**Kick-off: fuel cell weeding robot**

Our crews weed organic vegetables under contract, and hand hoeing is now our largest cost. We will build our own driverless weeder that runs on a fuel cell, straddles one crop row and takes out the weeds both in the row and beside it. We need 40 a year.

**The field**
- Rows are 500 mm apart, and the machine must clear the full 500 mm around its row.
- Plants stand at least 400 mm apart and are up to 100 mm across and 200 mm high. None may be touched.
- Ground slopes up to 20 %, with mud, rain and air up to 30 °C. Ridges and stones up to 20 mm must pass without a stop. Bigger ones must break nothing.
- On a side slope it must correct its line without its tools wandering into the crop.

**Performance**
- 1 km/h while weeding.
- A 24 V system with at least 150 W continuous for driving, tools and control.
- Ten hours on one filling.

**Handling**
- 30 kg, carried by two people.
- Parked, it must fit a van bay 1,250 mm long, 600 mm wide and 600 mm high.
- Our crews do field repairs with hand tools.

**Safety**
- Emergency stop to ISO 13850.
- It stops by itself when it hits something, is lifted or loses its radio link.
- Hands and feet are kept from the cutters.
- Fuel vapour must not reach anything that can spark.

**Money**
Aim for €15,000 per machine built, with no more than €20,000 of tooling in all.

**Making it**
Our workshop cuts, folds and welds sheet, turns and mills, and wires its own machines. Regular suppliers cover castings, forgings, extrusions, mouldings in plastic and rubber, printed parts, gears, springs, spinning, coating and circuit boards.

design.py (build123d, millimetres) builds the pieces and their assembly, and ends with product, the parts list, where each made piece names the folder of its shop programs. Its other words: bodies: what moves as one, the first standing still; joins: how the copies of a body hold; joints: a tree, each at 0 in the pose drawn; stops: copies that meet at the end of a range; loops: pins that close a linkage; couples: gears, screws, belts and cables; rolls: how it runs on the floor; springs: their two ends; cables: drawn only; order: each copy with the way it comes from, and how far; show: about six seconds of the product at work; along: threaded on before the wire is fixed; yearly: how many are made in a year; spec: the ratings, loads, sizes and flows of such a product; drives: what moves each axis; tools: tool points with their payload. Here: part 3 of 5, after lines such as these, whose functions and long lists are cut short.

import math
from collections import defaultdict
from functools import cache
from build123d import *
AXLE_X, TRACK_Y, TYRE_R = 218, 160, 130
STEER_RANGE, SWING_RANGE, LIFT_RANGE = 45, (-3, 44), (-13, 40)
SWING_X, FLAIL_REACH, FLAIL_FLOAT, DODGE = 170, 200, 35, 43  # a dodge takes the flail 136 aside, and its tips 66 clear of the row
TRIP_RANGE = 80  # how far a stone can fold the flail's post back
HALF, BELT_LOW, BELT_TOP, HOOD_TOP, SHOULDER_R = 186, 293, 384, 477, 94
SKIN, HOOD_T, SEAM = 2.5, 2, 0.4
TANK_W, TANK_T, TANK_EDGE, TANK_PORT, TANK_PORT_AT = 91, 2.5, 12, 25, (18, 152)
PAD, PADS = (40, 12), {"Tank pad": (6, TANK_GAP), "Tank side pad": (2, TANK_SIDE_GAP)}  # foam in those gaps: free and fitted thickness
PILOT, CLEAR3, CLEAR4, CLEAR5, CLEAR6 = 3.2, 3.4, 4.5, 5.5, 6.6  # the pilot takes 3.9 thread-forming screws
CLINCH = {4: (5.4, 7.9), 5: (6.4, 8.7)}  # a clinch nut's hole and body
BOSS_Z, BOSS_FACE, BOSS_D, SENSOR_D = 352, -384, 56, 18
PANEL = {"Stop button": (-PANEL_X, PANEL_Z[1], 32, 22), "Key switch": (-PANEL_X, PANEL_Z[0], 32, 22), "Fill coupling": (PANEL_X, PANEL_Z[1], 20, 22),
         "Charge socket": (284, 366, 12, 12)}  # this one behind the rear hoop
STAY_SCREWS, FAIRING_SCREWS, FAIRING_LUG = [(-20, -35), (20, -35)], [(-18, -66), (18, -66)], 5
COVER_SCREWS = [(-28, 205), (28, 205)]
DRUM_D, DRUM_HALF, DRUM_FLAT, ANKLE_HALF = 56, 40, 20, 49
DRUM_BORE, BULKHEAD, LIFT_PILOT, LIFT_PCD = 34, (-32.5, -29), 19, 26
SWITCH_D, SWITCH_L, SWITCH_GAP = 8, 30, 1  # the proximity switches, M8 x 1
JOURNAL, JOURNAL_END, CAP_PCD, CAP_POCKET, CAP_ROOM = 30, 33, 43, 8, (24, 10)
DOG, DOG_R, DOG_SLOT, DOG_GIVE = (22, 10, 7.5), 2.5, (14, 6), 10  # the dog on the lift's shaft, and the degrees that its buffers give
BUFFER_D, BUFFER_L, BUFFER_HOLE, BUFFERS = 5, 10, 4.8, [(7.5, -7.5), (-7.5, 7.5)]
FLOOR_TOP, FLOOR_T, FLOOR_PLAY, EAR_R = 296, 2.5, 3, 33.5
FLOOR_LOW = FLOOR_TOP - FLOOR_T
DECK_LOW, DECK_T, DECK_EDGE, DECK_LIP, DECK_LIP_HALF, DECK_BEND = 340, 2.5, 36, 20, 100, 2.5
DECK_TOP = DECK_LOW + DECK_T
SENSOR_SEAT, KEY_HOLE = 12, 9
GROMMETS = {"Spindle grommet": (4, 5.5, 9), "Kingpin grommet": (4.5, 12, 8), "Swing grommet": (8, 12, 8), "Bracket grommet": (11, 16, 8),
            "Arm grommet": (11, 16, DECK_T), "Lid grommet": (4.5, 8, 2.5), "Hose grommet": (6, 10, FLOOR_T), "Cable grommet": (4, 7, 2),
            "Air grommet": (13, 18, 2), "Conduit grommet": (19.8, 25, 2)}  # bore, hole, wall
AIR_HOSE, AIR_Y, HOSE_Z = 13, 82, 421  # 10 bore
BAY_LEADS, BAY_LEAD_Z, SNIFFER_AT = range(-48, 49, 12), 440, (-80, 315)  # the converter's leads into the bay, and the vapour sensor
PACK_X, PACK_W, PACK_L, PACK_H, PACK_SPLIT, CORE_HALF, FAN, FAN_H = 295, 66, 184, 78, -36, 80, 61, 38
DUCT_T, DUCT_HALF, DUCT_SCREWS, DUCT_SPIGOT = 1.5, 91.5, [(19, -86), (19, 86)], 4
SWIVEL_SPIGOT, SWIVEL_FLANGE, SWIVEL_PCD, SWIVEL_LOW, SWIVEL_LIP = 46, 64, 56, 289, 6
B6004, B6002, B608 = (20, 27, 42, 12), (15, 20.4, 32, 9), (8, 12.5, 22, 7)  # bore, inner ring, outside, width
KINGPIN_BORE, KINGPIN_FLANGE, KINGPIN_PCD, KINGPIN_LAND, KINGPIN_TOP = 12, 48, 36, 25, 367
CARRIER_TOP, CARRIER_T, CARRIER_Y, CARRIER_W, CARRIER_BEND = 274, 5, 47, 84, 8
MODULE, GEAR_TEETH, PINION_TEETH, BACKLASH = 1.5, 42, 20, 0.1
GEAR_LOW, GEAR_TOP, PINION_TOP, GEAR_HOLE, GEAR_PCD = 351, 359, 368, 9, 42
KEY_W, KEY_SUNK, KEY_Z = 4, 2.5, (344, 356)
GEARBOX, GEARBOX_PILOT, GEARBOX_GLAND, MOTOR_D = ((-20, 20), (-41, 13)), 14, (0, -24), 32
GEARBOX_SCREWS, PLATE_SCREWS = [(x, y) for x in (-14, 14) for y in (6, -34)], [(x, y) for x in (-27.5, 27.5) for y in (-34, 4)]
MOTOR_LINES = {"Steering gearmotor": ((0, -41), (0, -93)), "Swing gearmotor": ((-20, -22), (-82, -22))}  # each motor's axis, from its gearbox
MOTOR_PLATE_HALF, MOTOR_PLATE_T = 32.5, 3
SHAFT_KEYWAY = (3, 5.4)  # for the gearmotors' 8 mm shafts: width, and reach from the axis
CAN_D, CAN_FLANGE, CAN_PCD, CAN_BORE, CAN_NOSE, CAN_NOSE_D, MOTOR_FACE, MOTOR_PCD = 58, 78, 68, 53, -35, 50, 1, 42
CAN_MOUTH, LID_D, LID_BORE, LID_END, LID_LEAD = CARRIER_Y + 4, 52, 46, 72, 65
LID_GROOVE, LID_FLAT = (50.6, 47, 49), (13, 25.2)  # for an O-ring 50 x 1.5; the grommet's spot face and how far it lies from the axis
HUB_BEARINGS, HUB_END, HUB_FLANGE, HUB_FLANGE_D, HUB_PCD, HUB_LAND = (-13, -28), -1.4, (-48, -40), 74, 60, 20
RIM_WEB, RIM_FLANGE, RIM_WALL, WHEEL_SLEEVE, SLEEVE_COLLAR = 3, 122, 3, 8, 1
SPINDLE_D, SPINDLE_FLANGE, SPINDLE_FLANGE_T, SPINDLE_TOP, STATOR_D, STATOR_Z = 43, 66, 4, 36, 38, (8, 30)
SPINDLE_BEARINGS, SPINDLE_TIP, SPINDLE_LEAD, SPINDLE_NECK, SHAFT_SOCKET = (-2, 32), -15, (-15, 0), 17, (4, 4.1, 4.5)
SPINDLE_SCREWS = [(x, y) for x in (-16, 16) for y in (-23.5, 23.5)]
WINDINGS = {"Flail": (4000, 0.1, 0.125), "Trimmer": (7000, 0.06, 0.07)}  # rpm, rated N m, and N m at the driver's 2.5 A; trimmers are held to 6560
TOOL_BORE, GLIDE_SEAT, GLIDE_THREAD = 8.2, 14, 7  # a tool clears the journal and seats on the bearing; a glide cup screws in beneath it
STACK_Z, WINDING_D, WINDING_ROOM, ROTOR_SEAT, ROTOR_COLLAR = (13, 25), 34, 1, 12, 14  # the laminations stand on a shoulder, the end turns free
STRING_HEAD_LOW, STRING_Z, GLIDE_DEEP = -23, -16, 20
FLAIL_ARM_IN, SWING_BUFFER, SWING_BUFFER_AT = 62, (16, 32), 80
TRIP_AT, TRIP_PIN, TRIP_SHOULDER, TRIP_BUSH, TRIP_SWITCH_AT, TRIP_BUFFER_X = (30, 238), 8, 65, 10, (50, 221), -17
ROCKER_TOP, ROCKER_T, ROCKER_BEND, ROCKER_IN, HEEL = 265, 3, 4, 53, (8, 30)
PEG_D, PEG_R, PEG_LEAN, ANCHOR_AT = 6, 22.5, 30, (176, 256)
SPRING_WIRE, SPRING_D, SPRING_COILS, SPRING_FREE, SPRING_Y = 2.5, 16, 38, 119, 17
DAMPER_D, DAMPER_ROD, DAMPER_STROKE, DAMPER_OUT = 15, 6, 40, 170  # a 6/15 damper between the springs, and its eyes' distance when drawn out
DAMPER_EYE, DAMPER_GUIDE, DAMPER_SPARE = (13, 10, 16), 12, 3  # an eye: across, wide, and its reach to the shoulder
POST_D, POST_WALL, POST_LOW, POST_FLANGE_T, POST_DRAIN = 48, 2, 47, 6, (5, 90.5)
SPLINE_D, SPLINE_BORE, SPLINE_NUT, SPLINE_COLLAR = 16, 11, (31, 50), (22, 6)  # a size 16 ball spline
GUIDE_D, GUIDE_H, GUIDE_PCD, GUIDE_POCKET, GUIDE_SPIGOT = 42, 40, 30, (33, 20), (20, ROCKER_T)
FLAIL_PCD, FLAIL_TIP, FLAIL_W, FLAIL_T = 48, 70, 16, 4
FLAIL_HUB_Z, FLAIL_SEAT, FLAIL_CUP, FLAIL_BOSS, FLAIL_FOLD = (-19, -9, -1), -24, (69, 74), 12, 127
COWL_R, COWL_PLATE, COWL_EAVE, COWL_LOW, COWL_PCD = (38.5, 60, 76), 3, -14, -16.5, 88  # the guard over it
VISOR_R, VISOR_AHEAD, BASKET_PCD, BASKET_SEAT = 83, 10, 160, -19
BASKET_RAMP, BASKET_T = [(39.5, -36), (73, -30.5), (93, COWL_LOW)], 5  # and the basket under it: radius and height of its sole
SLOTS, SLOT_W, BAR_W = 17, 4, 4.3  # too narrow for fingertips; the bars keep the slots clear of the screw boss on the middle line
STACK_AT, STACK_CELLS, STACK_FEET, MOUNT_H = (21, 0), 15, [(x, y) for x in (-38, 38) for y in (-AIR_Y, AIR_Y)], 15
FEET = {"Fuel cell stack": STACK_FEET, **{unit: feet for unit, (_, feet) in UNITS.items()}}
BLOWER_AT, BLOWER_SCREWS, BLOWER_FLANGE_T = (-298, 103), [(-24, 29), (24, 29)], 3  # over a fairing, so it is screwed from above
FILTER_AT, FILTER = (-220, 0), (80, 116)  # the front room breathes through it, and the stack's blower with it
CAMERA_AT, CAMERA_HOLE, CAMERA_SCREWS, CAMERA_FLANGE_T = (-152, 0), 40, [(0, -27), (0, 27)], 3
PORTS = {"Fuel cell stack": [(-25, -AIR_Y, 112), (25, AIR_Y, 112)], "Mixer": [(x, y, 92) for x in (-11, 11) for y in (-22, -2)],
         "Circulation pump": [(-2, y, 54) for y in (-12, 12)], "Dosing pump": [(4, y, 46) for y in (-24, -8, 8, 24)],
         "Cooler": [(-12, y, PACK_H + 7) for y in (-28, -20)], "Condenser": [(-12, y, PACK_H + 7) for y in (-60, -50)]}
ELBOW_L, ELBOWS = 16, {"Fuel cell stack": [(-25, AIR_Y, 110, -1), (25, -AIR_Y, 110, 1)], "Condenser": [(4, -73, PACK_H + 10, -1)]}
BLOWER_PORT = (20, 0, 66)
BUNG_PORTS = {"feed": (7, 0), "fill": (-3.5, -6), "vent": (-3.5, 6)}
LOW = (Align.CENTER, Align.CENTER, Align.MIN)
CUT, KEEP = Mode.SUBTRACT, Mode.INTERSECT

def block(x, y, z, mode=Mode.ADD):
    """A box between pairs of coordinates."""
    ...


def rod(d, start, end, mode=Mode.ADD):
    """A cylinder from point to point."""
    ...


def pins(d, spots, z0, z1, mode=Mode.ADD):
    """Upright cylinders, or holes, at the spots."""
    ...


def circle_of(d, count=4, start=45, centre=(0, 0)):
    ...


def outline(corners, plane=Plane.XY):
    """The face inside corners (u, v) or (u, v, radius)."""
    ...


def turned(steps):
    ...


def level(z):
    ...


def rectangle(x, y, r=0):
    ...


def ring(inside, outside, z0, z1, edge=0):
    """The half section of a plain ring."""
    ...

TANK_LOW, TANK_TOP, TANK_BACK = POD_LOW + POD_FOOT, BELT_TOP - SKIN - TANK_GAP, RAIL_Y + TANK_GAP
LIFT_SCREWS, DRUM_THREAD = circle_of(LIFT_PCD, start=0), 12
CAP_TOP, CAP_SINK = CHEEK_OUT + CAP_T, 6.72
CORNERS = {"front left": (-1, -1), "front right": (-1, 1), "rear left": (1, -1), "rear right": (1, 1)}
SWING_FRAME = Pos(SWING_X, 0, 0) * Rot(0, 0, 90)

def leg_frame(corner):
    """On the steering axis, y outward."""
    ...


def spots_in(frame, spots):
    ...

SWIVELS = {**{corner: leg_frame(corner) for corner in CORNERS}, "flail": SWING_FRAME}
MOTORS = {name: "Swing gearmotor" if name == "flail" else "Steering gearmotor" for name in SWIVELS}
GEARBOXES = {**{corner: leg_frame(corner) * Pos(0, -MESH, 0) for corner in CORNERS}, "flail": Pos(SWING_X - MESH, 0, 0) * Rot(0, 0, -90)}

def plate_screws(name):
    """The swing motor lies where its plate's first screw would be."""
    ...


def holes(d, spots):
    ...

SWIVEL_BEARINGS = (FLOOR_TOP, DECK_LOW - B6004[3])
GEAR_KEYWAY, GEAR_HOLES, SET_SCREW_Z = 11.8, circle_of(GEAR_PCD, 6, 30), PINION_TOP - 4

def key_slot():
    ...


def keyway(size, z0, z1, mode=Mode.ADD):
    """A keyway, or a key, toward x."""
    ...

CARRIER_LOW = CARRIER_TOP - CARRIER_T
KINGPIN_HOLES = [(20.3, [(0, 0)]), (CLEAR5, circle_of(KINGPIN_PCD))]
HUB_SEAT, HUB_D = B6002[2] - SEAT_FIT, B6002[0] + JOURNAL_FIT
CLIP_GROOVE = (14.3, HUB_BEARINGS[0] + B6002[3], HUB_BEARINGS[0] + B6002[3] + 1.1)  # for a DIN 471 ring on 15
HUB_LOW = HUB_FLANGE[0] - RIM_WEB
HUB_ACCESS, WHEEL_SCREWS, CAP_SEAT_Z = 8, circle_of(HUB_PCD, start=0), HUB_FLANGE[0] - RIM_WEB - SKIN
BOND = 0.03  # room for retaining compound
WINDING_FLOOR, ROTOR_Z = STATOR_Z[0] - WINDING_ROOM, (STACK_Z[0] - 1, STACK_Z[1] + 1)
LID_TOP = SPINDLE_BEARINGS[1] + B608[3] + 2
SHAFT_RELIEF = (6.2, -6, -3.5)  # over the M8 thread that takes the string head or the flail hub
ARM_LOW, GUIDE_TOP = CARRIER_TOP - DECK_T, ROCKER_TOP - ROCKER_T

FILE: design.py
GUIDE_LOW, SPLINE_TOP, POST_TOP = GUIDE_TOP - GUIDE_H, GUIDE_TOP - 2, GUIDE_TOP - FLAIL_FLOAT - 2
NUT_LOW = GUIDE_LOW + GUIDE_POCKET[1] - FLAIL_FLOAT - SPLINE_NUT[1]
SLEEVE_TOP = GUIDE_LOW - FLAIL_FLOAT - 1
SLEEVE_SCREWS, GUIDE_SCREWS, GUIDE_THREAD = (NUT_LOW + 8, SLEEVE_TOP - 8), circle_of(GUIDE_PCD), 10
COWL_SCREWS, BASKET_SCREWS = circle_of(COWL_PCD, 3, 0), circle_of(BASKET_PCD, 3, 0)
POST_GUIDE = [(GUIDE_POCKET[0], GUIDE_LOW, 0.5), (GUIDE_D, GUIDE_LOW, 0.8), (GUIDE_D, GUIDE_TOP, 0.3), (GUIDE_SPIGOT[0], GUIDE_TOP),
              (GUIDE_SPIGOT[0], GUIDE_TOP + GUIDE_SPIGOT[1], 0.5), (14, GUIDE_TOP + GUIDE_SPIGOT[1], 0.5), (14, SPLINE_TOP),
              (SPLINE_D + BOND, SPLINE_TOP), (SPLINE_D + BOND, GUIDE_LOW + GUIDE_POCKET[1], 0.5), (GUIDE_POCKET[0], GUIDE_LOW + GUIDE_POCKET[1])]
POST_SLEEVE = [(d, z, 0.5) for d, z in ((SPLINE_NUT[0] + BOND, NUT_LOW), (POST_D - 2 * POST_WALL - 0.3, NUT_LOW),
                                        (POST_D - 2 * POST_WALL - 0.3, SLEEVE_TOP), (SPLINE_NUT[0] + BOND, SLEEVE_TOP))]
PEG_AT, PEG_HOLE = circle_of(2 * PEG_R, 1, 90 - PEG_LEAN, TRIP_AT)[0], PEG_D - 0.02
PIN_SPAN = math.dist(PEG_AT, ANCHOR_AT)
SPRING_L = PIN_SPAN + PEG_D + SPRING_WIRE  # its hooks reach round both pins


def heel(along):
    """A corner of the rocker's heel, which lies against the arm's web, at the start of its bend, when the post is folded."""
    return tuple(Vector(along, ARM_LOW - 0.22 - TRIP_AT[1]).rotate(Axis.Z, -TRIP_RANGE) + TRIP_AT)[:2]


# Two channels, open below. Each has its top, sheet, bend and inner width; half its web before and behind the bends, and a flange between
# their ends; the holes in its web (diameter, spots), and those in its flanges (diameter, spot, sides).
FLAIL_ARM = dict(top=CARRIER_TOP, t=DECK_T, r=DECK_BEND, inside=FLAIL_ARM_IN, ends=(4, FLAIL_REACH), nose=(-22, 13, 12), tail=(FLAIL_REACH + 24, 22, 16),
                 side=[(4, 255, 10), (22, 226, 10), (44, 211, 10), (62, 211, 10), (90, 249, 20), (188, 247, 8), (FLAIL_REACH, 260, 8)],
                 web_holes=[*((d, spots_in(Pos(FLAIL_REACH, 0), spots)) for d, spots in KINGPIN_HOLES), (GROMMETS["Arm grommet"][1], [(0, 0)]),
                            (CLEAR4, [(TRIP_BUFFER_X, 0)])],
                 side_holes=[(TRIP_PIN + 0.1, TRIP_AT, (-1,)), (CLEAR6, TRIP_AT, (1,)), (PEG_HOLE, ANCHOR_AT, (-1, 1)), (SWITCH_D, TRIP_SWITCH_AT, (1,))])
ROCKER = dict(top=ROCKER_TOP, t=ROCKER_T, r=ROCKER_BEND, inside=ROCKER_IN, ends=(4, 26), nose=(-22, 22.5, 22), tail=None,
              side=[(4, 250, 6), (23, 226, 10), (*heel(HEEL[1] + 6), 4), (*heel(HEEL[0] - 2), 4), (47, 265, 6), (32, 265, 6), (32, 255, 2), (26, 255, 2)],
              web_holes=[(GUIDE_SPIGOT[0] + 0.3, [(0, 0)]), (CLEAR5, GUIDE_SCREWS)],
              side_holes=[(TRIP_BUSH, TRIP_AT, (-1, 1)), (PEG_HOLE, PEG_AT, (-1, 1))])


def web_corners(nose, tail, flank):
    """A channel's outline from above, with these corners along its right side."""
    right = [nose, *flank, *([tail] if tail else [])]
    return [(c[0], -c[1], *c[2:]) for c in right] + right[::-1]

def channel_piece(top, t, r, inside, ends, nose, tail, side, web_holes, side_holes):
    half, low = inside / 2, top - t - r
    with BuildPart() as part:
        extrude(outline(web_corners(nose, tail, [(x, half - r) for x in ends]), level(top)), t, dir=(0, 0, -1))
        for s in (-1, 1):
            bend = [(half - r, top), (half + t, top, r + t), (half + t, low), (half, low), (half, top - t, r), (half - r, top - t)]
            extrude(outline([(s * c[0], *c[1:]) for c in bend], Plane.YZ.offset(ends[0])), ends[1] - ends[0], dir=(1, 0, 0))
            extrude(outline([(ends[0], low), *side, (ends[1], low)], Plane.XZ.offset(-s * half)), t, dir=(0, s, 0))
        for d, spots in web_holes:
            pins(d, spots, top - t, top, CUT)
        for d, (x, z), sides in side_holes:
            for s in sides:
                rod(d, (x, s * half, z), (x, s * (half + t), z), CUT)
    return part.part


def make_flail_arm():
    """Drawn from the post's axis, with the kingpin toward x. The trip's springs and damper lie inside it."""
    return channel_piece(**FLAIL_ARM)


def make_rocker():
    """It carries the post on the trip's pin. The springs hold its nose up against a buffer; its heel ends the fold, and is what the switch sees."""
    return channel_piece(**ROCKER)


def make_trip_spring():
    """Each of the two pulls with 103 N, and 225 N when the post is folded: the head gives way at about 18 N, and comes back by itself."""
    with BuildPart() as spring:
        revolve(ring(SPRING_D - 2 * SPRING_WIRE, SPRING_D, 0, SPRING_L), Axis.Z)
    return spring.part


def make_post_guide():
    """Screwed under the rocker. It holds the spline's shaft and closes the post's mouth; its pocket's roof ends the float."""
    with BuildPart() as guide:
        revolve(turned(POST_GUIDE), Axis.Z)
        pins(5, GUIDE_SCREWS, GUIDE_TOP - GUIDE_THREAD, GUIDE_TOP, CUT)
    return guide.part


def make_post_sleeve():
    """It holds the spline's nut in the post."""
    with BuildPart() as part:
        revolve(turned(POST_SLEEVE), Axis.Z)
        for z in SLEEVE_SCREWS:
            rod(4, (0, 0, z), (POST_D, 0, z), CUT)
    return part.part


def make_post():
    with BuildPart() as post:
        revolve(ring(POST_D - 2 * POST_WALL, POST_D, POST_LOW + POST_FLANGE_T, POST_TOP), Axis.Z)
        rod(POST_DRAIN[0], (0, 0, POST_DRAIN[1]), (POST_D, 0, POST_DRAIN[1]), CUT)  # water that runs down the cable leaves above the spindle
        for z in SLEEVE_SCREWS:
            rod(CLEAR4, (0, 0, z), (POST_D, 0, z), CUT)
    return post.part


def post_flange_flat():
    with BuildSketch() as flat:
        Circle(SPINDLE_FLANGE / 2)
        with PolarLocations(COWL_PCD / 4, len(COWL_SCREWS)):  # ears for the guard
            SlotCenterToCenter(COWL_PCD / 2, 14)
        holes(SPINDLE_D + 0.3, [(0, 0)])
    return flat.sketch.face()


def make_post_flange():
    with BuildPart() as flange:
        extrude(Pos(0, 0, POST_LOW) * post_flange_flat(), POST_FLANGE_T, dir=(0, 0, 1))
        pins(4, SPINDLE_SCREWS + COWL_SCREWS, POST_LOW, POST_LOW + POST_FLANGE_T, CUT)
    return flange.part


def guard_plan(z, by=0):
    """Guard and basket from above, less so much: round behind, and drawn out ahead and to both sides."""
    with BuildSketch(level(z)) as plan:
        Circle(COWL_R[2] - by)
        with Locations((-VISOR_AHEAD, 0)):
            Circle(VISOR_R - by)
    return plan.sketch


def make_flail_guard():
    """A roof over the flails, with a brim for the basket."""
    bore, ridge, out = COWL_R
    with BuildPart() as guard:
        extrude(guard_plan(COWL_LOW), COWL_EAVE - COWL_LOW)
        pins(2 * (out - SKIN), [(0, 0)], COWL_LOW, 0, CUT)
        revolve(outline([(bore, 0), (ridge, 0), (out - 0.5, COWL_EAVE), (out - SKIN, COWL_EAVE - 2), (ridge - 0.5, -COWL_PLATE), (bore, -COWL_PLATE)],
                        Plane.XZ), Axis.Z)
        pins(9, BASKET_SCREWS, COWL_LOW, BASKET_SEAT + 14.5)
        pins(PILOT, BASKET_SCREWS, COWL_LOW, 0, CUT)
        pins(CLEAR4, COWL_SCREWS, -COWL_PLATE, 0, CUT)
    return guard.part


def make_flail_basket():
    """Its sole is a ramp all round, on which the head climbs a stone also in a dodge. Weeds rise to the flails through slots along the row."""
    (bore, low), (knee, _), (out, top) = BASKET_RAMP
    dish = lambda up: outline([(0, low + up), *((r, z + up) for r, z in BASKET_RAMP), (0, top + up)], Plane.XZ)
    with BuildPart() as room:
        revolve(dish(BASKET_T), Axis.Z)
        extrude(guard_plan(low, SKIN), -low, mode=KEEP)
    with BuildPart() as slots:
        with Locations((0, 0, low)):
            with GridLocations(1, SLOT_W + BAR_W, 1, SLOTS):
                Box(2 * out, SLOT_W, top - 3 - low, align=LOW)
        pins(2 * (bore + BAR_W), [(0, 0)], low, top, CUT)
        block((-BAR_W / 2, BAR_W / 2), (-out, out), (low, top), CUT)
    with BuildPart() as basket:
        extrude(guard_plan(low), top - low)
        pins(12, BASKET_SCREWS, low, top)
        revolve(dish(0), Axis.Z, mode=KEEP)
        add([room.part, slots.part], mode=CUT)
        pins(12, BASKET_SCREWS, BASKET_SEAT - 3, top)
        pins(2 * bore, [(0, 0)], low, top, CUT)
        pins(CLEAR4, BASKET_SCREWS, low, top, CUT)
        pins(8.5, BASKET_SCREWS, low, BASKET_SEAT, CUT)
    return basket.part


FLAIL_HUB = [(8, FLAIL_SEAT), (GLIDE_SEAT, FLAIL_SEAT, 0.3), (GLIDE_SEAT, FLAIL_HUB_Z[0]), (FLAIL_CUP[1], FLAIL_HUB_Z[0], 0.8),
             (FLAIL_CUP[1], FLAIL_HUB_Z[2], 0.5), (8, FLAIL_HUB_Z[2])]
FLAIL_PINS, FLAIL_ACCESS = circle_of(FLAIL_PCD, 3, 0), (8.5, circle_of(57, 3, 60))


def make_flail_hub():
    """Its cup reaches over the spindle's flange, so that stems can't wind on."""
    with BuildPart() as hub:
        revolve(turned(FLAIL_HUB), Axis.Z)
        pins(FLAIL_CUP[0], [(0, 0)], SPINDLE_BEARINGS[0], FLAIL_HUB_Z[2], CUT)
        revolve(ring(FLAIL_BOSS, FLAIL_CUP[0], FLAIL_HUB_Z[1], SPINDLE_BEARINGS[0]), Axis.Z, mode=CUT)
        pins(TOOL_BORE, [(0, 0)], SHAFT_RELIEF[1], SPINDLE_BEARINGS[0], CUT)
        pins(5, FLAIL_PINS, *FLAIL_HUB_Z[:2], CUT)
        pins(*FLAIL_ACCESS, *FLAIL_HUB_Z[:2], CUT)  # the cup drains, and the spindle's screws are reached, through these
    return hub.part


def flail_flat():
    half, tip = FLAIL_W / 2, FLAIL_TIP - FLAIL_PCD / 2
    with BuildSketch() as flat:
        add(outline([(-half, -half, half), (tip, -half + 3, 3), (tip, half - 3, 3), (-half, half, 7)]))
        holes(6.3, [(0, 0)])
    return flat.sketch.face()


def make_flail():
    """It strikes, and doesn't cut: flung out by its speed, it folds back at a stone."""
    with BuildPart() as flail:
        extrude(flail_flat(), FLAIL_T, dir=(0, 0, 1))
    return flail.part


# ======== Bought parts
HEADS = {"ISO4762": {4: (7, 4, 3)}, "ISO7380": {3: (5.7, 1.65, 2), 4: (7.6, 2.2, 2.5), 5: (9.5, 2.75, 3), 6: (10.5, 3.3, 4)},
         "TAPPING": {2.9: (5.5, 2.4, 2), 3.9: (7.4, 3.2, 2.5)}, "ISO10642": {3: (CAP_SINK, 1.86, 2)}}  # across, high, key
SCREWS = {"Screw M3x6": ("ISO7380", 3, 6), "Screw M4x8": ("ISO7380", 4, 8), "Screw M4x10": ("ISO7380", 4, 10),
          "Screw M4x12": ("ISO7380", 4, 12), "Screw M4x20": ("ISO7380", 4, 20), "Tapping screw 9.5": ("TAPPING", 2.9, 9.5),
          "Screw M5x8": ("ISO7380", 5, 8), "Screw M5x12": ("ISO7380", 5, 12), "Screw M5x16": ("ISO7380", 5, 16), "Screw M6x14": ("ISO7380", 6, 14),
          "Countersunk screw": ("ISO10642", 3, 8), "Screw M4x35": ("ISO4762", 4, 35),
          "Screw M4x45": ("ISO4762", 4, 45), "Tapping screw 13": ("TAPPING", 3.9, 13), "Tapping screw 16": ("TAPPING", 3.9, 16)}


def hexagon(flats, z0, z1, mode=Mode.ADD):
    extrude(outline(circle_of(flats / math.cos(math.pi / 6), 6, 0), level(z0)), z1 - z0, dir=(0, 0, 1), mode=mode)


def screw(name):
    kind, d, length = SCREWS[name]
    across, high, key = HEADS[kind][d]
    tip = [(0.8, -length), (d, 0.8 * d - length)] if kind == "TAPPING" else [(d, -length, 0.12 * d)]
    head = {"ISO4762": [(across, high, 0.4)], "ISO7380": [(across, 0.15 * high), (0.88 * across, 0.45 * high), (1.25 * key, high)],
            "TAPPING": [(across, high, -1.3)], "ISO10642": []}[kind]
    top = high if head else 0
    with BuildPart() as part:
        revolve(turned([(0, -length), *tip, (d, top - high), (across, 0), *head, (0, top)]), Axis.Z)
        hexagon(key, top - 0.6 * high, top, CUT)
    return part.part


def make_set_screw():
    with BuildPart() as part:
        revolve(turned([(0, -6), (4, -6, 0.45), (4, 0), (0, 0)]), Axis.Z)
        hexagon(2, -2.3, 0, CUT)
    return part.part


def make_shoulder_screw():
    with BuildPart() as part:
        revolve(turned([(0, -9.5), (5, -9.5, 0.6), (5, 0), (6, 0), (6, FLAIL_T + 1), (10, FLAIL_T + 1), (10, FLAIL_T + 5.5, 0.5),
                        (0, FLAIL_T + 5.5)]), Axis.Z)
        hexagon(3, FLAIL_T + 3, FLAIL_T + 5.5, CUT)
    return part.part


def sleeve(*steps):
    with BuildPart() as part:
        revolve(turned(steps), Axis.Z)
    return part.part


def plain_ring(*sizes):
    with BuildPart() as part:
        revolve(ring(*sizes), Axis.Z)
    return part.part


def inner_ring(size):
    return plain_ring(size[0], size[1], 0, size[3], 0.4)


def outer_ring(size):
    """With its balls and seals."""
    return sleeve((size[1] + 0.6, 0), (size[2], 0, 0.4), (size[2], size[3], 0.4), (size[1] + 0.6, size[3]))


def lip_seal(shaft, bore):
    """7 wide; its lip is drawn into the shaft, and its rubber jacket into the bore."""
    return sleeve((shaft + 2, 0), (bore + 0.25, 0, 0.5), (bore + 0.25, 7, 0.5), (bore - 3, 7), (bore - 3, 2), (shaft + 4, 2), (shaft + 4, 5.5),
                  (shaft + 1, 5.5), (shaft - 0.3, 4))


def make_wheel_sleeve():
    """It takes the wheel screw's force past the plastic."""
    return sleeve((6.3, -SLEEVE_COLLAR), (11, -SLEEVE_COLLAR), (11, 0), (WHEEL_SLEEVE, 0), (WHEEL_SLEEVE, RIM_WEB + SKIN, 0.3), (6.3, RIM_WEB + SKIN))


def grommet(name):
    """Its wall is squeezed by 12 per cent. Those in thin walls have a barb behind."""
    bore, hole, wall = GROMMETS[name]
    neck = hole + 0.12 * (hole - bore)
    end = [(bore, -wall - 2), (hole, -wall - 2), (hole + 2, -wall), (neck, -wall)] if wall <= 3 else [(bore, -wall), (neck, -wall, 0.4)]
    return sleeve(*end, (neck, 0), (hole + 3.5, 0), (hole + 3.5, 1.5, 0.5), (bore, 1.5))


def make_blanking_plug():
    return sleeve((13, 0), (13, -1.8), (SPINDLE_NECK + 0.5, -1.8, 0.4), (SPINDLE_NECK + 0.5, 0), (20, 0), (20, 1.5, 0.5), (0, 1.5), (0, 0))


def make_floor_plug():
    return sleeve((0, -1.5), (13, -1.5, 0.5), (13, 0), (KEY_HOLE + 0.5, 0), (KEY_HOLE + 0.5, FLOOR_T), (KEY_HOLE + 2, FLOOR_T),
                  (KEY_HOLE - 1, FLOOR_T + 2), (5, FLOOR_T + 2), (5, 0), (0, 0))


def make_air_filter():
    """Pleats in a soft rim, which is pushed up into the floor until its bead is through."""
    length, width = FILTER
    ridges = [((width - 6) * (k / (width // 4) - 0.5), 8.5 * (k % 2)) for k in range(width // 4 + 1)]
    with BuildPart() as unit:
        for by, low, high in ((3, -1.5, 0), (0.3, 0, FLOOR_T), (0.8, FLOOR_T, FLOOR_T + 1), (-0.5, FLOOR_T + 1, 10)):
            casing(length + 2 * by, width + 2 * by, high, 6 + by, low)
        block((4 - length / 2, length / 2 - 4), (4 - width / 2, width / 2 - 4), (-1.5, 10), CUT)
        extrude(outline(ridges + [(y, z + 1.2) for y, z in ridges[::-1]], Plane.YZ), length / 2 - 3.5, both=True)
    return unit.part


def tank_pad(name):
    """Drawn squeezed, and a little into the tank."""
    with BuildPart() as pad:
        Box(*PAD, PADS[name][1] + 0.3, align=LOW)
    return pad.part


def make_swing_buffer():
    return sleeve((6, 0), (SWING_BUFFER[0], 0), (SWING_BUFFER[0], -SWING_BUFFER[1], 1), (0, -SWING_BUFFER[1]), (0, -14), (6, -14))


def make_lift_buffer():
    return sleeve((0, 0), (BUFFER_D, 0), (BUFFER_D, BUFFER_L, 0.4), (0, BUFFER_L))


def make_spline_shaft():
    """Hollow, with a rubber-faced collar on which the nut hangs. Its ball tracks aren't drawn"""
    across, high = SPLINE_COLLAR
    return sleeve((SPLINE_BORE, NUT_LOW - high, 1.5), (across, NUT_LOW - high, 0.5), (across, NUT_LOW), (SPLINE_D, NUT_LOW),
                  (SPLINE_D, SPLINE_TOP, 0.4), (SPLINE_BORE, SPLINE_TOP))


def make_spline_nut():
    return plain_ring(SPLINE_D + 0.04, SPLINE_NUT[0], NUT_LOW, NUT_LOW + SPLINE_NUT[1], 0.5)


def make_glide_stud():
    with BuildPart() as stud:
        revolve(turned([(0, GLIDE_THREAD), (8, GLIDE_THREAD, 0.9), (8, 0), (GLIDE_SEAT, 0), (GLIDE_SEAT, -0.9), (12, -0.9), (12, -8.1),
                        (GLIDE_SEAT, -8.1), (GLIDE_SEAT, -9), (0, -9)]), Axis.Z)
        hexagon(5, -9, -4, CUT)
    return stud.part


def make_glide_cup():
    """It turns freely on its stud, so it slides over the soil while the tool spins. Its sole is the head's lowest point at every angle of the arm."""
    sole = -GLIDE_DEEP
    return sleeve((12.04, -1), (24, -1), (24, sole + 2), (34, sole + 2), (72, -9.5), (72, -0.5), (76, -0.5), (76, -11, -3), (36, sole, -6),
                  (GLIDE_SEAT + 1, sole), (GLIDE_SEAT + 1, -8), (12.04, -8))


def make_trip_screw():
    """Its shoulder is the trip's pin, and seats on the arm's far flange."""
    with BuildPart() as part:
        revolve(turned([(0, -11), (6, -11, 0.7), (6, 0), (TRIP_PIN - 0.02, 0), (TRIP_PIN - 0.02, TRIP_SHOULDER), (13, TRIP_SHOULDER),
                        (13, TRIP_SHOULDER + 5.5, 0.5), (0, TRIP_SHOULDER + 5.5)]), Axis.Z)
        hexagon(4, TRIP_SHOULDER + 2, TRIP_SHOULDER + 5.5, CUT)
    return part.part


def make_trip_bush():
    return sleeve((TRIP_PIN + 0.04, -ROCKER_T), (TRIP_BUSH + 0.06, -ROCKER_T, 0.3), (TRIP_BUSH + 0.06, 0), (15, 0), (15, 1), (TRIP_PIN + 0.04, 1, 0.3))


def make_trip_buffer():
    low = ROCKER_TOP - ARM_LOW
    return sleeve((0, low), (7, low, 0.5), (7, 0), (CLEAR4 + 0.3, 0), (CLEAR4 + 0.3, DECK_T), (6, DECK_T), (4, DECK_T + 2.5), (0, DECK_T + 2.5))


DAMPER_MOUTH, DAMPER_ROD_L = DAMPER_OUT - DAMPER_STROKE - DAMPER_SPARE - DAMPER_EYE[2], DAMPER_SPARE + DAMPER_STROKE + DAMPER_GUIDE


def damper_eye(z, way):
    """An eye across the damper's axis, with its shank that way along it."""
    across, wide, reach = DAMPER_EYE
    rod(across, (-wide / 2, 0, z), (wide / 2, 0, z))
    pins(wide - 1, [(0, 0)], z, z + way * reach)
    rod(PEG_D + 0.1, (-wide / 2, 0, z), (wide / 2, 0, z), CUT)


def make_trip_damper():
    """Drawn along z from the springs' anchor. It draws out freely, and lets the springs bring the post back onto its buffer in about a second."""
    with BuildPart() as cylinder:
        revolve(turned([(0, DAMPER_EYE[2]), (DAMPER_D, DAMPER_EYE[2], 1), (DAMPER_D, DAMPER_MOUTH, 1), (0, DAMPER_MOUTH)]), Axis.Z)
        pins(DAMPER_ROD + 0.04, [(0, 0)], DAMPER_MOUTH - DAMPER_ROD_L, DAMPER_MOUTH, CUT)
        damper_eye(0, 1)
    return cylinder.part


def make_trip_damper_rod():
    """Its eye turns on the rocker's peg."""
    shoulder_at = PIN_SPAN - DAMPER_EYE[2]
    with BuildPart() as piston:
        pins(DAMPER_ROD, [(0, 0)], shoulder_at - DAMPER_ROD_L, shoulder_at)
        damper_eye(PIN_SPAN, -1)
    return piston.part


def dowel(length):
    return sleeve((0, 0), (PEG_D, 0, 0.4), (PEG_D, length, 0.4), (0, length))


def make_o_ring():
    with BuildPart() as part:
        Torus((50 + 1.5) / 2, 1.5 / 2)
    return part.part


def make_proximity_switch():
    """From its face."""
    return sleeve((0, -SWITCH_L), (SWITCH_D, -SWITCH_L, 0.6), (SWITCH_D, 0, 0.4), (0, 0))


def clinch_nut(d):
    hole, body = CLINCH[d]
    return sleeve((d, -0.9), (hole, -0.9), (hole, 0), (body, 0), (body, 2), (d, 2))


def make_bush():
    return sleeve((JOURNAL, JOURNAL_END, 0.4), (DRUM_BORE + 0.08, JOURNAL_END, 0.4), (DRUM_BORE + 0.08, DRUM_HALF), (42, DRUM_HALF),
                  (42, DRUM_HALF + 2), (JOURNAL, DRUM_HALF + 2, 0.4))


def make_circlip():
    with BuildPart() as clip:
        revolve(ring(CLIP_GROOVE[0], 18.7, 0, 1), Axis.Z)
        block((0, 10), (-1, 1), (0, 1), CUT)
    return clip.part


def make_key():
    with BuildPart() as key:
        extrude(key_slot(), KEY_W)
    return key.part


def slotted_nut(thread, across, high):
    with BuildPart() as nut:
        revolve(turned([(thread, 0), (across, 0), (across, high, 1), (thread, high)]), Axis.Z)
        with PolarLocations(across / 2, 4):
            Box(3, 4, high, align=LOW, mode=CUT)
    return nut.part


def hexagon_nut(thread, flats, high, collar=0):
    with BuildPart() as nut:
        hexagon(flats, 0, high)
        if collar:
            pins(flats - 1, [(0, 0)], high, high + collar)
        pins(thread, [(0, 0)], 0, high + collar, CUT)
    return nut.part


def angle_gearmotor(name):
    """Drawn on its output's axis, under its mounting face: worm gear, motor and the output's encoder."""
    with BuildPart() as case:
        extrude(rectangle(*GEARBOX, 4), 32, dir=(0, 0, -1))
        rod(MOTOR_D, *((x, y, -17) for x, y in MOTOR_LINES[name]))
        pins(24, [(0, 0)], -38, -32)
        pins(GEARBOX_PILOT, [(0, 0)], 0, MOTOR_PLATE_T)
        pins(8, [GEARBOX_GLAND], 0, 6)
        pins(8, [(0, 0)], -20, MOTOR_PLATE_T, CUT)
        pins(4, GEARBOX_SCREWS, -8, 0, CUT)
    return case.part


SHAFT_KEY = (SHAFT_KEYWAY[0], SHAFT_KEYWAY[1] - 0.2)


def make_angle_output():
    with BuildPart() as shaft:
        pins(7.98, [(0, 0)], -20, PINION_TOP - DECK_TOP)
        keyway(SHAFT_KEY, GEAR_LOW - DECK_TOP, GEAR_LOW - DECK_TOP + 16)
    return shaft.part


def make_wheel_gearmotor():
    """From its mounting face: planetary gear, flat motor with Hall sensors, power-off brake. Its pilot keeps the hub's bearing in."""
    with BuildPart() as case:
        revolve(turned([(12, -2), (27, -2), (27, -5), (HUB_SEAT - 0.03, -5, 0.3), (HUB_SEAT - 0.03, 0), (52, 0, 0.6), (52, 43), (45, 43), (45, 59),
                        (38, 59), (38, 68, 1), (0, 68), (0, 12), (12, 12)]), Axis.Z)
        pins(4, circle_of(MOTOR_PCD), 0, 11, CUT)
    return case.part


def make_wheel_output():
    with BuildPart() as shaft:
        revolve(turned([(0, -22), (7.98, -22, 0.5), (7.98, HUB_END - MOTOR_FACE), (11.98, HUB_END - MOTOR_FACE), (11.98, 12), (0, 12)]), Axis.Z)
        keyway(SHAFT_KEY, -20, -4)
    return shaft.part


def make_lift_gearmotor():
    """Catalogue sizes: a four-stage gear 32 x 46 (32GPT class, 8 N m) and a coreless motor 22 x 24 (2224 class); the encoder lies in the pilot."""
    with BuildPart() as case:
        revolve(turned([(10, -3.5), (LIFT_PILOT - 0.03, -3.5, 0.3), (LIFT_PILOT - 0.03, 0), (32, 0, 0.6), (32, 46, 0.6), (22, 46), (22, 70.5, 0.8),
                        (0, 70.5), (0, 8), (10, 8)]), Axis.Z)
        pins(3, LIFT_SCREWS, 0, 6, CUT)
    return case.part


def make_lift_output():
    shoulder_at = -JOURNAL_END - BULKHEAD[1]
    end = shoulder_at - DOG[2]
    with BuildPart() as shaft:
        revolve(turned([(0, end), (9.98, end, 0.5), (9.98, 8), (0, 8)]), Axis.Z)
        for side in (-1, 1):
            block((-5, 5), (side * (DOG_SLOT[1] - 0.04) / 2, side * 5), (end, shoulder_at), CUT)
    return shaft.part


def make_stator():
    """Laminations between their end windings."""
    (low, top), (foot, head) = STATOR_Z, STACK_Z
    return sleeve((26, low), (WINDING_D, low, 1), (WINDING_D, foot), (STATOR_D - 0.05, foot), (STATOR_D - 0.05, head), (WINDING_D, head),
                  (WINDING_D, top, 1), (26, top), (23, head), (23, foot))


def make_rotor():
    return plain_ring(ROTOR_SEAT + BOND, 22.2, *ROTOR_Z)


def make_string_head():
    """With its two lengths of 1.6 line."""
    with BuildPart() as head:
        revolve(turned([(TOOL_BORE, SPINDLE_BEARINGS[0]), (12, SPINDLE_BEARINGS[0]), (12, -9), (48, -9, 2), (48, STRING_HEAD_LOW + 1, 1),
                        (GLIDE_SEAT, STRING_HEAD_LOW + 1), (GLIDE_SEAT, STRING_HEAD_LOW), (8, STRING_HEAD_LOW), (8, SHAFT_RELIEF[1]),
                        (TOOL_BORE, SHAFT_RELIEF[1])]), Axis.Z)
        for side in (-1, 1):
            rod(1.6, (0, side * 22, STRING_Z), (0, side * 96, STRING_Z))
    return head.part


def fittings(unit, glands=()):
    """A unit's hose fittings, cable glands and tapped holes."""
    for x, y, top in PORTS.get(unit, []):
        pins(6, [(x, y)], top - 13, top)
    for x, y, z, way in ELBOWS.get(unit, []):
        pins(AIR_HOSE + 1, [(x, y)], z - 12, z + AIR_HOSE / 2 + 1)
        rod(AIR_HOSE, (x, y, z), (x + way * ELBOW_L, y, z))
    for x, y, top in glands:
        pins(8, [(x, y)], top - 6, top)
    for spot in FEET.get(unit, []):
        pins(4, [spot], 0, 9, CUT)


def casing(length, width, high, r=4, low=0):
    extrude(outline([(-length / 2, -width / 2, r), (length / 2, -width / 2, r), (length / 2, width / 2, r), (-length / 2, width / 2, r)], level(low)),
            high - low, dir=(0, 0, 1))


# where a lead leaves each unit's top: x, y, height
GLANDS = {"Battery": [(0, -40, 99), (10, 40, 99), (10, 58, 99)], "Camera": [(15.5, 0, 42)], "Circulation pump": [(10, 0, 47)],
          "Dosing pump": [(-7, 0, 39)], "Air blower": [(-22, 0, 59)], "Cooler": [(-12, -10, PACK_H + 5)], "Mixer": [(0, -12, 85)],
          "Fuel cell stack": [(-20, -71, 106), (-20, 71, 106), (0, AIR_Y, 105)], "Computer": [(x, y, 39) for x in (-38, 38) for y in range(-22, 23, 11)],
          "Converter": [*((10, y, 33) for y in BAY_LEADS), *((-10, y, 33) for y in range(-48, 49, 24))]}


def make_battery():
    with BuildPart() as unit:
        casing(65, 151, 94)
        fittings("Battery", GLANDS["Battery"])
    return unit.part


def make_fuel_cell_stack():
    """Graphite cells between two end plates, with tie rods, current tabs and four ports."""
    half = 5 * STACK_CELLS
    with BuildPart() as unit:
        block((-41, 41), (-half, half), (9, 91))
        with Locations((0, 0, 50)):
            with GridLocations(1, 10, 1, STACK_CELLS):
                Box(84, 8, 84)
        for side in (-1, 1):
            block((-50, 50), (side * half, side * (half + 14)), (0, 100))
            for z in (6, 94):
                rod(5, (side * 46, -half - 19, z), (side * 46, half + 19, z))
        for x, y, top in GLANDS["Fuel cell stack"][:2]:
            block((x - 6, x + 6), (y - 1, y + 1), (90, top))
        fittings("Fuel cell stack", GLANDS["Fuel cell stack"][2:])
    return unit.part


def make_mixer():
    with BuildPart() as unit:
        casing(38, 58, 80, 8)
        fittings("Mixer", GLANDS["Mixer"])
    return unit.part


def make_circulation_pump():
    with BuildPart() as unit:
        casing(30, 50, 42)
        fittings("Circulation pump", GLANDS["Circulation pump"])
    return unit.part


def make_dosing_pump():
    with BuildPart() as unit:
        casing(26, 64, 34)
        fittings("Dosing pump", GLANDS["Dosing pump"])
    return unit.part


def make_air_blower():
    with BuildPart() as unit:
        casing(70, 44, 54, 12)
        rod(26, (-35, 0, 30), (-44, 0, 30))  # intake filter
        block((-31, 31), (0, 35), (0, BLOWER_FLANGE_T))
        pins(CLEAR4, BLOWER_SCREWS, 0, BLOWER_FLANGE_T, CUT)
        pins(AIR_HOSE, [BLOWER_PORT[:2]], 0, BLOWER_PORT[2])
        fittings("Air blower", GLANDS["Air blower"])
    return unit.part


def core(end):
    """A core between the pack's split and one of its ends, with the air's ways through it and a thread for the duct."""
    with BuildPart() as part:
        casing(PACK_W, PACK_L, PACK_H, low=FAN_H)
        block((-PACK_W, PACK_W), (PACK_SPLIT, -end * PACK_L), (FAN_H, PACK_H), CUT)
        for k in range(-3, 4):
            block((8 * k - 3, 8 * k + 3), (PACK_SPLIT + 2 * end, end * CORE_HALF), (FAN_H, PACK_H), CUT)
        pins(4, [DUCT_SCREWS[end > 0]], PACK_H - 9, PACK_H, CUT)
    return part.part


def make_cooler():
    """The methanol's core on three fans, which draw 40 l/s down through it: about 800 W from 65 C on a 30 C day. A hose cleans it from above."""
    with BuildPart() as unit:
        casing(PACK_W, PACK_L, FAN_H)
        for y in (-FAN, 0, FAN):
            pins(FAN - 4, [(0, y)], 0, FAN_H, CUT)
            pins(30, [(0, y)], 2, FAN_H - 2)
            block((-PACK_W / 2, PACK_W / 2), (y - 2, y + 2), (2, 5))
        add(core(1))
        fittings("Cooler", GLANDS["Cooler"])
    return unit.part


def make_condenser():
    """The core for spent air and carbon dioxide. It keeps their water, and lets them out into the fans' stream."""
    with BuildPart() as unit:
        add(core(-1))
        fittings("Condenser")
    return unit.part


def make_camera():
    """It goes up into the floor and looks down, its lens inside a ring of LEDs."""
    x, y, top = GLANDS["Camera"][0]
    with BuildPart() as unit:
        casing(44, 66, 0, 18, -CAMERA_FLANGE_T)
        revolve(turned([(0, -5), (CAMERA_HOLE - 0.5, -5, 1), (CAMERA_HOLE - 0.5, top - 5, 0.5), (0, top - 5)]), Axis.Z)
        pins(16, [(0, 0)], -5, -3, CUT)
        pins(7, [(x, y)], top - 6, top)
        pins(CLEAR4, CAMERA_SCREWS, -CAMERA_FLANGE_T, 0, CUT)
    return unit.part


def make_computer():
    with BuildPart() as unit:
        casing(96, 60, 34)
        with Locations((0, 0, 30)):
            with GridLocations(1, 8, 1, 6):
                Box(50, 3, 4, align=LOW, mode=CUT)
        pins(16, [(0, 0)], 29, 34)
        pins(8, [(0, 0)], 22, 34, CUT)
        fittings("Computer", GLANDS["Computer"])
    return unit.part


def make_converter():
    with BuildPart() as unit:
        casing(44, 130, 28)
        fittings("Converter", GLANDS["Converter"])
    return unit.part


def make_antenna():
    """The satellite receiver on its stalk, close under the hood."""
    return sleeve((0, -10), (8, -10, 0.8), (8, 0), (12, 0), (12, 70), (60, 70), (60, 88, -10), (0, 88))


def make_rubber_mount():
    return sleeve((4, 0), (15, 0), (15, MOUNT_H), (4, MOUNT_H), (4, MOUNT_H + 8, 0.5), (0, MOUNT_H + 8), (0, 6), (4, 6))


def make_obstacle_sensor():
    return sleeve((0, -28), (SENSOR_D, -28, 0.8), (SENSOR_D, 11), (22, 11), (22, 14.5, 1), (0, 14.5))


def make_vapour_sensor():
    """Its sintered head looks into the fuel bay; its lead stays on the dry side."""
    return sleeve((0, -26), (SENSOR_D, -26, 0.8), (SENSOR_D, 0), (22, 0), (22, 6, 1), (0, 6))


def panel_body(piece):
    """The thread that passes the belt, with the contacts or valve in it, and the flange."""
    deep, d = PANEL[piece][2:]
    return [(0, -deep), (d, -deep, 0.8), (d, 0), (d + 7, 0)]


def make_stop_button():
    """Its mushroom stands clear of the hoop, so that a palm strikes it and fingers can twist it free."""
    return sleeve(*panel_body("Stop button"), (29, 14, 1), (20, 14), (20, 20), (40, 20), (40, 32, -7), (0, 32))


def make_key_switch():
    with BuildPart() as switch:
        revolve(turned([*panel_body("Key switch"), (29, 6, 1.5), (0, 6)]), Axis.Z)
        block((-0.8, 0.8), (-4, 4), (-6, 6), CUT)
    return switch.part


def capped(piece):
    """The filler or the charge socket, with its dust cap on."""
    d = PANEL[piece][3]
    return sleeve(*panel_body(piece), (d + 7, 4), (d + 4, 4), (d + 4, 16, 2), (0, 16))

def make_tank_fitting():
    """A barbed rubber bung with three spigots and a dip tube. The float valve and the level probe beneath it aren't drawn"""
    deep = TANK_LOW - TANK_TOP + 8
    with BuildPart() as bung:
        revolve(turned([(0, -8), (TANK_PORT - 1, -8), (TANK_PORT + 4, -TANK_T - 1), (TANK_PORT + 2, -TANK_T - 1), (TANK_PORT + 2, 0),
                        (TANK_PORT + 7, 0), (TANK_PORT + 7, 9, 1), (0, 9)]), Axis.Z)
        pins(6, BUNG_PORTS.values(), 0, 20)
        pins(6, [BUNG_PORTS["feed"]], deep, 0)
        pins(3.5, BUNG_PORTS.values(), deep, 20, CUT)
    return bung.part


# ======== Where each copy goes, and in what order
PLACES, BODIES, JOINS, JOINTS, STOPS, COUPLES, DRIVES, CABLES = defaultdict(list), defaultdict(list, frame=[]), [], [], [], [], [], []
SPRINGS, LOOPS = [], []
UP, DOWN, HERE = (0, 0, 1), (0, 0, -1), Location()


def fit(piece, body, *places):
    """Sets copies of a piece on a body, and gives their names."""
    names = [f"{piece}-{len(PLACES[piece]) + k + 1}" for k in range(len(places))]
    PLACES[piece] += places
    BODIES[body] += names
    return names


def point(frame, spot):
    return [round(v, 3) for v in (frame * Pos(*spot)).position]


def heading(frame, way):
    return [round(v, 6) for v in (frame * Pos(*way)).position - frame.position]


def put(names, way=None, travel=0, frame=HERE):
    return {"put": names, "from": heading(frame, way), "travel": travel} if way else {"put": names}


def group(name, steps, way, travel, frame=HERE):
    return [{"group": name, "steps": steps}, put(["@" + name], way, travel, frame)]


def screws(piece, body, spots, way, frame=HERE):
    """The step that drives screws from that way, their heads bearing at the spots."""
    return put(fit(piece, body, *(frame * Plane(s, z_dir=way).location for s in spots)), way, SCREWS[piece][2] + 1, frame)


def at_height(spots, z):
    return [(x, y, z) for x, y in spots]


def join(a, b, how):
    JOINS.extend([one, b[0], how] for one in a)


def pressed(piece, host, body, way, travel, *places):
    """The step that presses in grommets, inserts, standoffs or clinch nuts. Inserts go in hot, and the last two are clinched"""
    names = fit(piece, body, *places)
    join(names, host, "press")
    return put(names, way, travel, places[0])


def hinge(name, on, frame, spot, axis, **more):
    JOINTS.append({"name": name, "type": "hinge", "on": on, "moves": more.pop("moves", name), "at": point(frame, spot), "axis": heading(frame, axis),
                   **more})


def bearing(name, housing, body, place, way, travel, how="press"):
    """Sets a ball bearing into its housing; gives the step and the inner ring."""
    outer, inner = fit(name + " outer ring", housing[1], place), fit(name + " inner ring", body, place)
    join(outer, housing[0], how)
    return put(outer + inner, way, travel, place), inner


def proximity(body, face, seat):
    """The steps that screw a proximity switch in, from the side that it looks to, and lock it with a nut at the seat."""
    return [put(fit("Proximity switch", body, face), UP, SWITCH_L + 1, face), put(fit("Proximity nut", body, seat), UP, SWITCH_L, seat)]


def swivel(name, body):
    """A housing on the floor with its bearings, spacer and seal; gives its steps, and the kingpin that comes later."""
    frame = SWIVELS[name]
    housing, kingpin = fit("Swivel housing", "frame", frame), fit("Kingpin", body, frame)
    seal = fit("Kingpin seal", "frame", frame * Pos(0, 0, SWIVEL_LOW))
    lower, upper = (bearing("Kingpin bearing", (housing, "frame"), body, frame * Pos(0, 0, z), way, 20)[0]
                    for z, way in zip(SWIVEL_BEARINGS, (DOWN, UP)))
    steps = [put(housing), lower, put(fit("Kingpin spacer", body, frame * Pos(0, 0, SWIVEL_BEARINGS[0] + B6004[3])), UP, 34), upper]
    join(seal, housing, "press")
    steps = group(name + " swivel", steps + [put(seal, DOWN, 8)], UP, 10)
    return steps + [screws("Screw M4x10", "frame", at_height(circle_of(SWIVEL_PCD), FLOOR_LOW), DOWN, frame)], kingpin


def swivel_drive(name, joint, **rating):
    """A gearmotor on its plate, with its pinion, let down through the deck."""
    frame, shaft, motor = GEARBOXES[name], name + " pinion", MOTORS[name]
    seat = frame * Pos(0, 0, DECK_TOP)
    case, output = fit(motor, "frame", seat), fit(motor + " output", shaft, seat)
    pinion, grub = fit("Pinion", shaft, frame), fit("Set screw", shaft, frame * Pos(-10, 0, SET_SCREW_Z) * Rot(0, -90, 0))
    hinge(shaft, "frame", frame, (0, 0, GEAR_LOW), UP)
    COUPLES.append({"follows": shaft, "drive": joint, "ratio": -GEAR_TEETH / PINION_TEETH,
                    "between": [pinion[0], f"Gear-{list(SWIVELS).index(name) + 1}"]})
    DRIVES.append({"joint": joint, "by": case + output, **rating})
    steps = [put(fit("Motor plate", "frame", seat)), put(case + output, DOWN, 30),
             screws("Screw M4x10", "frame", at_height(GEARBOX_SCREWS, MOTOR_PLATE_T), UP, seat),
             put(pinion, UP, 22), put(grub, (-1, 0, 0), 7, frame)]
    return [*group(joint + " drive", steps, UP, 45), screws("Screw M4x8", "frame", at_height(plate_screws(name), DECK_TOP + MOTOR_PLATE_T), UP)]


def swivel_top(name, body, kingpin):
    frame = SWIVELS[name]
    key = {"put": fit("Key", body, frame), "path": [heading(frame, (KEY_SUNK + 1, 0, 0)), [0, 0, 25]]}
    return [key, put(fit("Gear", body, frame), UP, 29), put(fit("Locknut", body, frame * Pos(0, 0, GEAR_TOP)), UP, 10),
            pressed("Swing grommet" if name == "flail" else "Kingpin grommet", kingpin, body, UP, 9, frame * Pos(0, 0, KINGPIN_TOP))]


def leg(corner, kingpin):
    (way, side), frame, body, wheel = CORNERS[corner], leg_frame(corner), corner + " leg", corner + " wheel"
    axle, hand = frame * Pos(0, 0, TYRE_R) * Rot(-90, 0, 0), "Right" if side > 0 else "Left"
    carrier, can, hub = fit("Carrier", body, frame), fit("Motor can", body, axle), fit("Hub", wheel, axle)
    (motor_bearing, motor_ring), (nose_bearing, nose_ring) = (bearing("Hub bearing", (can, body), wheel, axle * Pos(0, 0, z), come, travel)
                                                              for z, come, travel in zip(HUB_BEARINGS, (UP, DOWN), (66, 18)))
    join(motor_ring + nose_ring, hub, "press")
    seal, clip = fit("Hub seal", body, axle * Pos(0, 0, CAN_NOSE)), fit("Circlip", wheel, axle * Pos(0, 0, CLIP_GROOVE[1]) * Rot(0, 0, 180))
    motor = fit("Wheel gearmotor", body, axle * Pos(0, 0, MOTOR_FACE)) + fit("Wheel gearmotor output", wheel, axle * Pos(0, 0, MOTOR_FACE))
    drive = [put(can), nose_bearing, put(seal, DOWN, 8, axle),
             put(hub, DOWN, 36, axle),  # a tube through the can's empty seat backs the nose bearing's inner ring
             motor_bearing,  # pressed on both rings at once; the hub lies on the table, with a fork between its flange and the can's nose
             put(clip, UP, 58, axle), put(motor, UP, 75, axle),
             screws("Screw M4x45", body, at_height(circle_of(MOTOR_PCD), CAN_NOSE), DOWN, axle),
             pressed("Blanking plug", hub, wheel, UP, 4, axle * Pos(0, 0, HUB_LOW) * Rot(180, 0, 0))]
    lid = fit("Motor lid", body, axle)
    join(lid, can, "press")
    drive += group(corner + " lid", [put(lid), put(fit("Lid seal", body, axle * Pos(0, 0, sum(LID_GROOVE[1:]) / 2)), DOWN, 5, axle),
                                     pressed("Lid grommet", lid, body, UP, 6, axle * Pos(0, -LID_FLAT[1], LID_LEAD) * Rot(90, 0, 0))], UP, 28, axle)
    rim, tyre = fit("Rim", wheel, axle), fit("Tyre", wheel, Pos(way * AXLE_X, side * TRACK_Y, TYRE_R) * Rot(-90, 0, 0))
    join(seal, can, "press")
    join(clip, hub, "snap")
    join(tyre, rim, "press")
    steps = [put(carrier), put(kingpin, UP, 6), screws("Screw M5x16", body, at_height(circle_of(KINGPIN_PCD), CARRIER_LOW), DOWN, frame)]
    if way < 0:
        steps += [put(fit("Fairing stay", body, frame), UP, 15), screws("Screw M5x12", body, at_height(STAY_SCREWS, CARRIER_LOW), DOWN, frame)]
    steps += [*group(corner + " drive", drive, DOWN, 28, axle),
              screws("Screw M4x12", body, at_height(circle_of(CAN_PCD), CARRIER_Y + CARRIER_T), UP, axle),
              put(fit(hand + " leg cover", body, frame), UP, 125, axle),
              screws("Tapping screw 16", body, [(x, CARRIER_Y, z) for x, z in COVER_SCREWS], (0, -1, 0), frame),
              *group(corner + " tyre", [put(rim), put(tyre, DOWN, 85, axle), put(fit("Hub cap", wheel, axle), DOWN, 24, axle)], DOWN, 95, axle),
              put(fit("Wheel sleeve", wheel, *(axle * Pos(*s) for s in at_height(WHEEL_SCREWS, CAP_SEAT_Z))), DOWN, 10, axle),
              screws("Screw M6x14", wheel, at_height(WHEEL_SCREWS, CAP_SEAT_Z - SLEEVE_COLLAR), DOWN, axle)]
    if way < 0:
        steps += [put(fit(hand + " fairing", body, frame), DOWN, 35, axle),
                  screws("Screw M5x12", body, at_height(FAIRING_SCREWS, CARRIER_TOP - FAIRING_LUG), DOWN, frame)]
    hinge(corner + " steering", "frame", frame, (0, 0, BELT_LOW), UP, moves=body, range=[-STEER_RANGE, STEER_RANGE])
    hinge(wheel, body, HERE, (way * AXLE_X, side * TRACK_Y, TYRE_R), (0, -1, 0))
    DRIVES.append({"joint": wheel, "by": motor, "rated": 6, "peak": 8, "speed": 150, "brake": True})  # 30 W, 4000 rpm, 156:1
    return group(body, steps, DOWN, 80) + swivel_top(corner, body, kingpin)


def spindle(name, body, frame):
    """A motor cartridge for the flail or a trimmer, built aside and put in from below."""
    housing, lid, shaft = fit("Spindle housing", body, frame), fit("Spindle lid", body, frame), fit("Spindle shaft", name, frame)
    use = "Flail" if name == "flail rotor" else "Trimmer"
    stator, rotor = fit(use + " motor stator", body, frame), fit(use + " motor rotor", name, frame)
    bungs = [pressed(piece, lid, body, UP, 10, frame * Pos(*spot, LID_TOP)) for piece,
             spot in (("Spindle grommet", SPINDLE_LEAD), ("Blanking plug", (0, 0)))]
    lower, lower_ring = bearing("Spindle bearing", (housing, body), name, frame * Pos(0, 0, SPINDLE_BEARINGS[0]), UP, 40, "glue")
    upper, upper_ring = bearing("Spindle bearing", (lid, body), name, frame * Pos(0, 0, SPINDLE_BEARINGS[1]), DOWN, 8, "glue")
    join(lower_ring + upper_ring, shaft, "press")
    join(stator + lid, housing, "glue")
    join(rotor, shaft, "glue")
    hinge(name, body, frame, (0, 0, 0), DOWN)  # turning this way, the drag tightens the thread
    rpm, rated, peak = WINDINGS[use]
    DRIVES.append({"joint": name, "by": stator + rotor, "rated": rated, "peak": peak, "speed": 6 * rpm})
    steps = [put(housing), lower, put(stator, UP, 30), *group(name + " shaft", [put(shaft), put(rotor, UP, 28)], UP, 60),
             *group(name + " lid", [put(lid), upper, *bungs], UP, 8)]
    return group(name + " cartridge", steps, DOWN, 45)


def glide(name, seat):
    """The step that screws a glide cup in under a tool."""
    hinge(name + " glide", name, seat, (0, 0, -5), DOWN)
    return put(fit("Glide cup stud", name, seat) + fit("Glide cup", name + " glide", seat), DOWN, GLIDE_THREAD + 2, seat)


FLAIL_FOOT = SWING_FRAME * Pos(0, FLAIL_REACH, 0) * Rot(0, 0, -90)


def across(spot, y, way):
    """On the flail's arm at (x, z) and y, looking that way across it."""
    return FLAIL_FOOT * Plane((spot[0], y, spot[1]), (1, 0, 0), (0, way, 0)).location
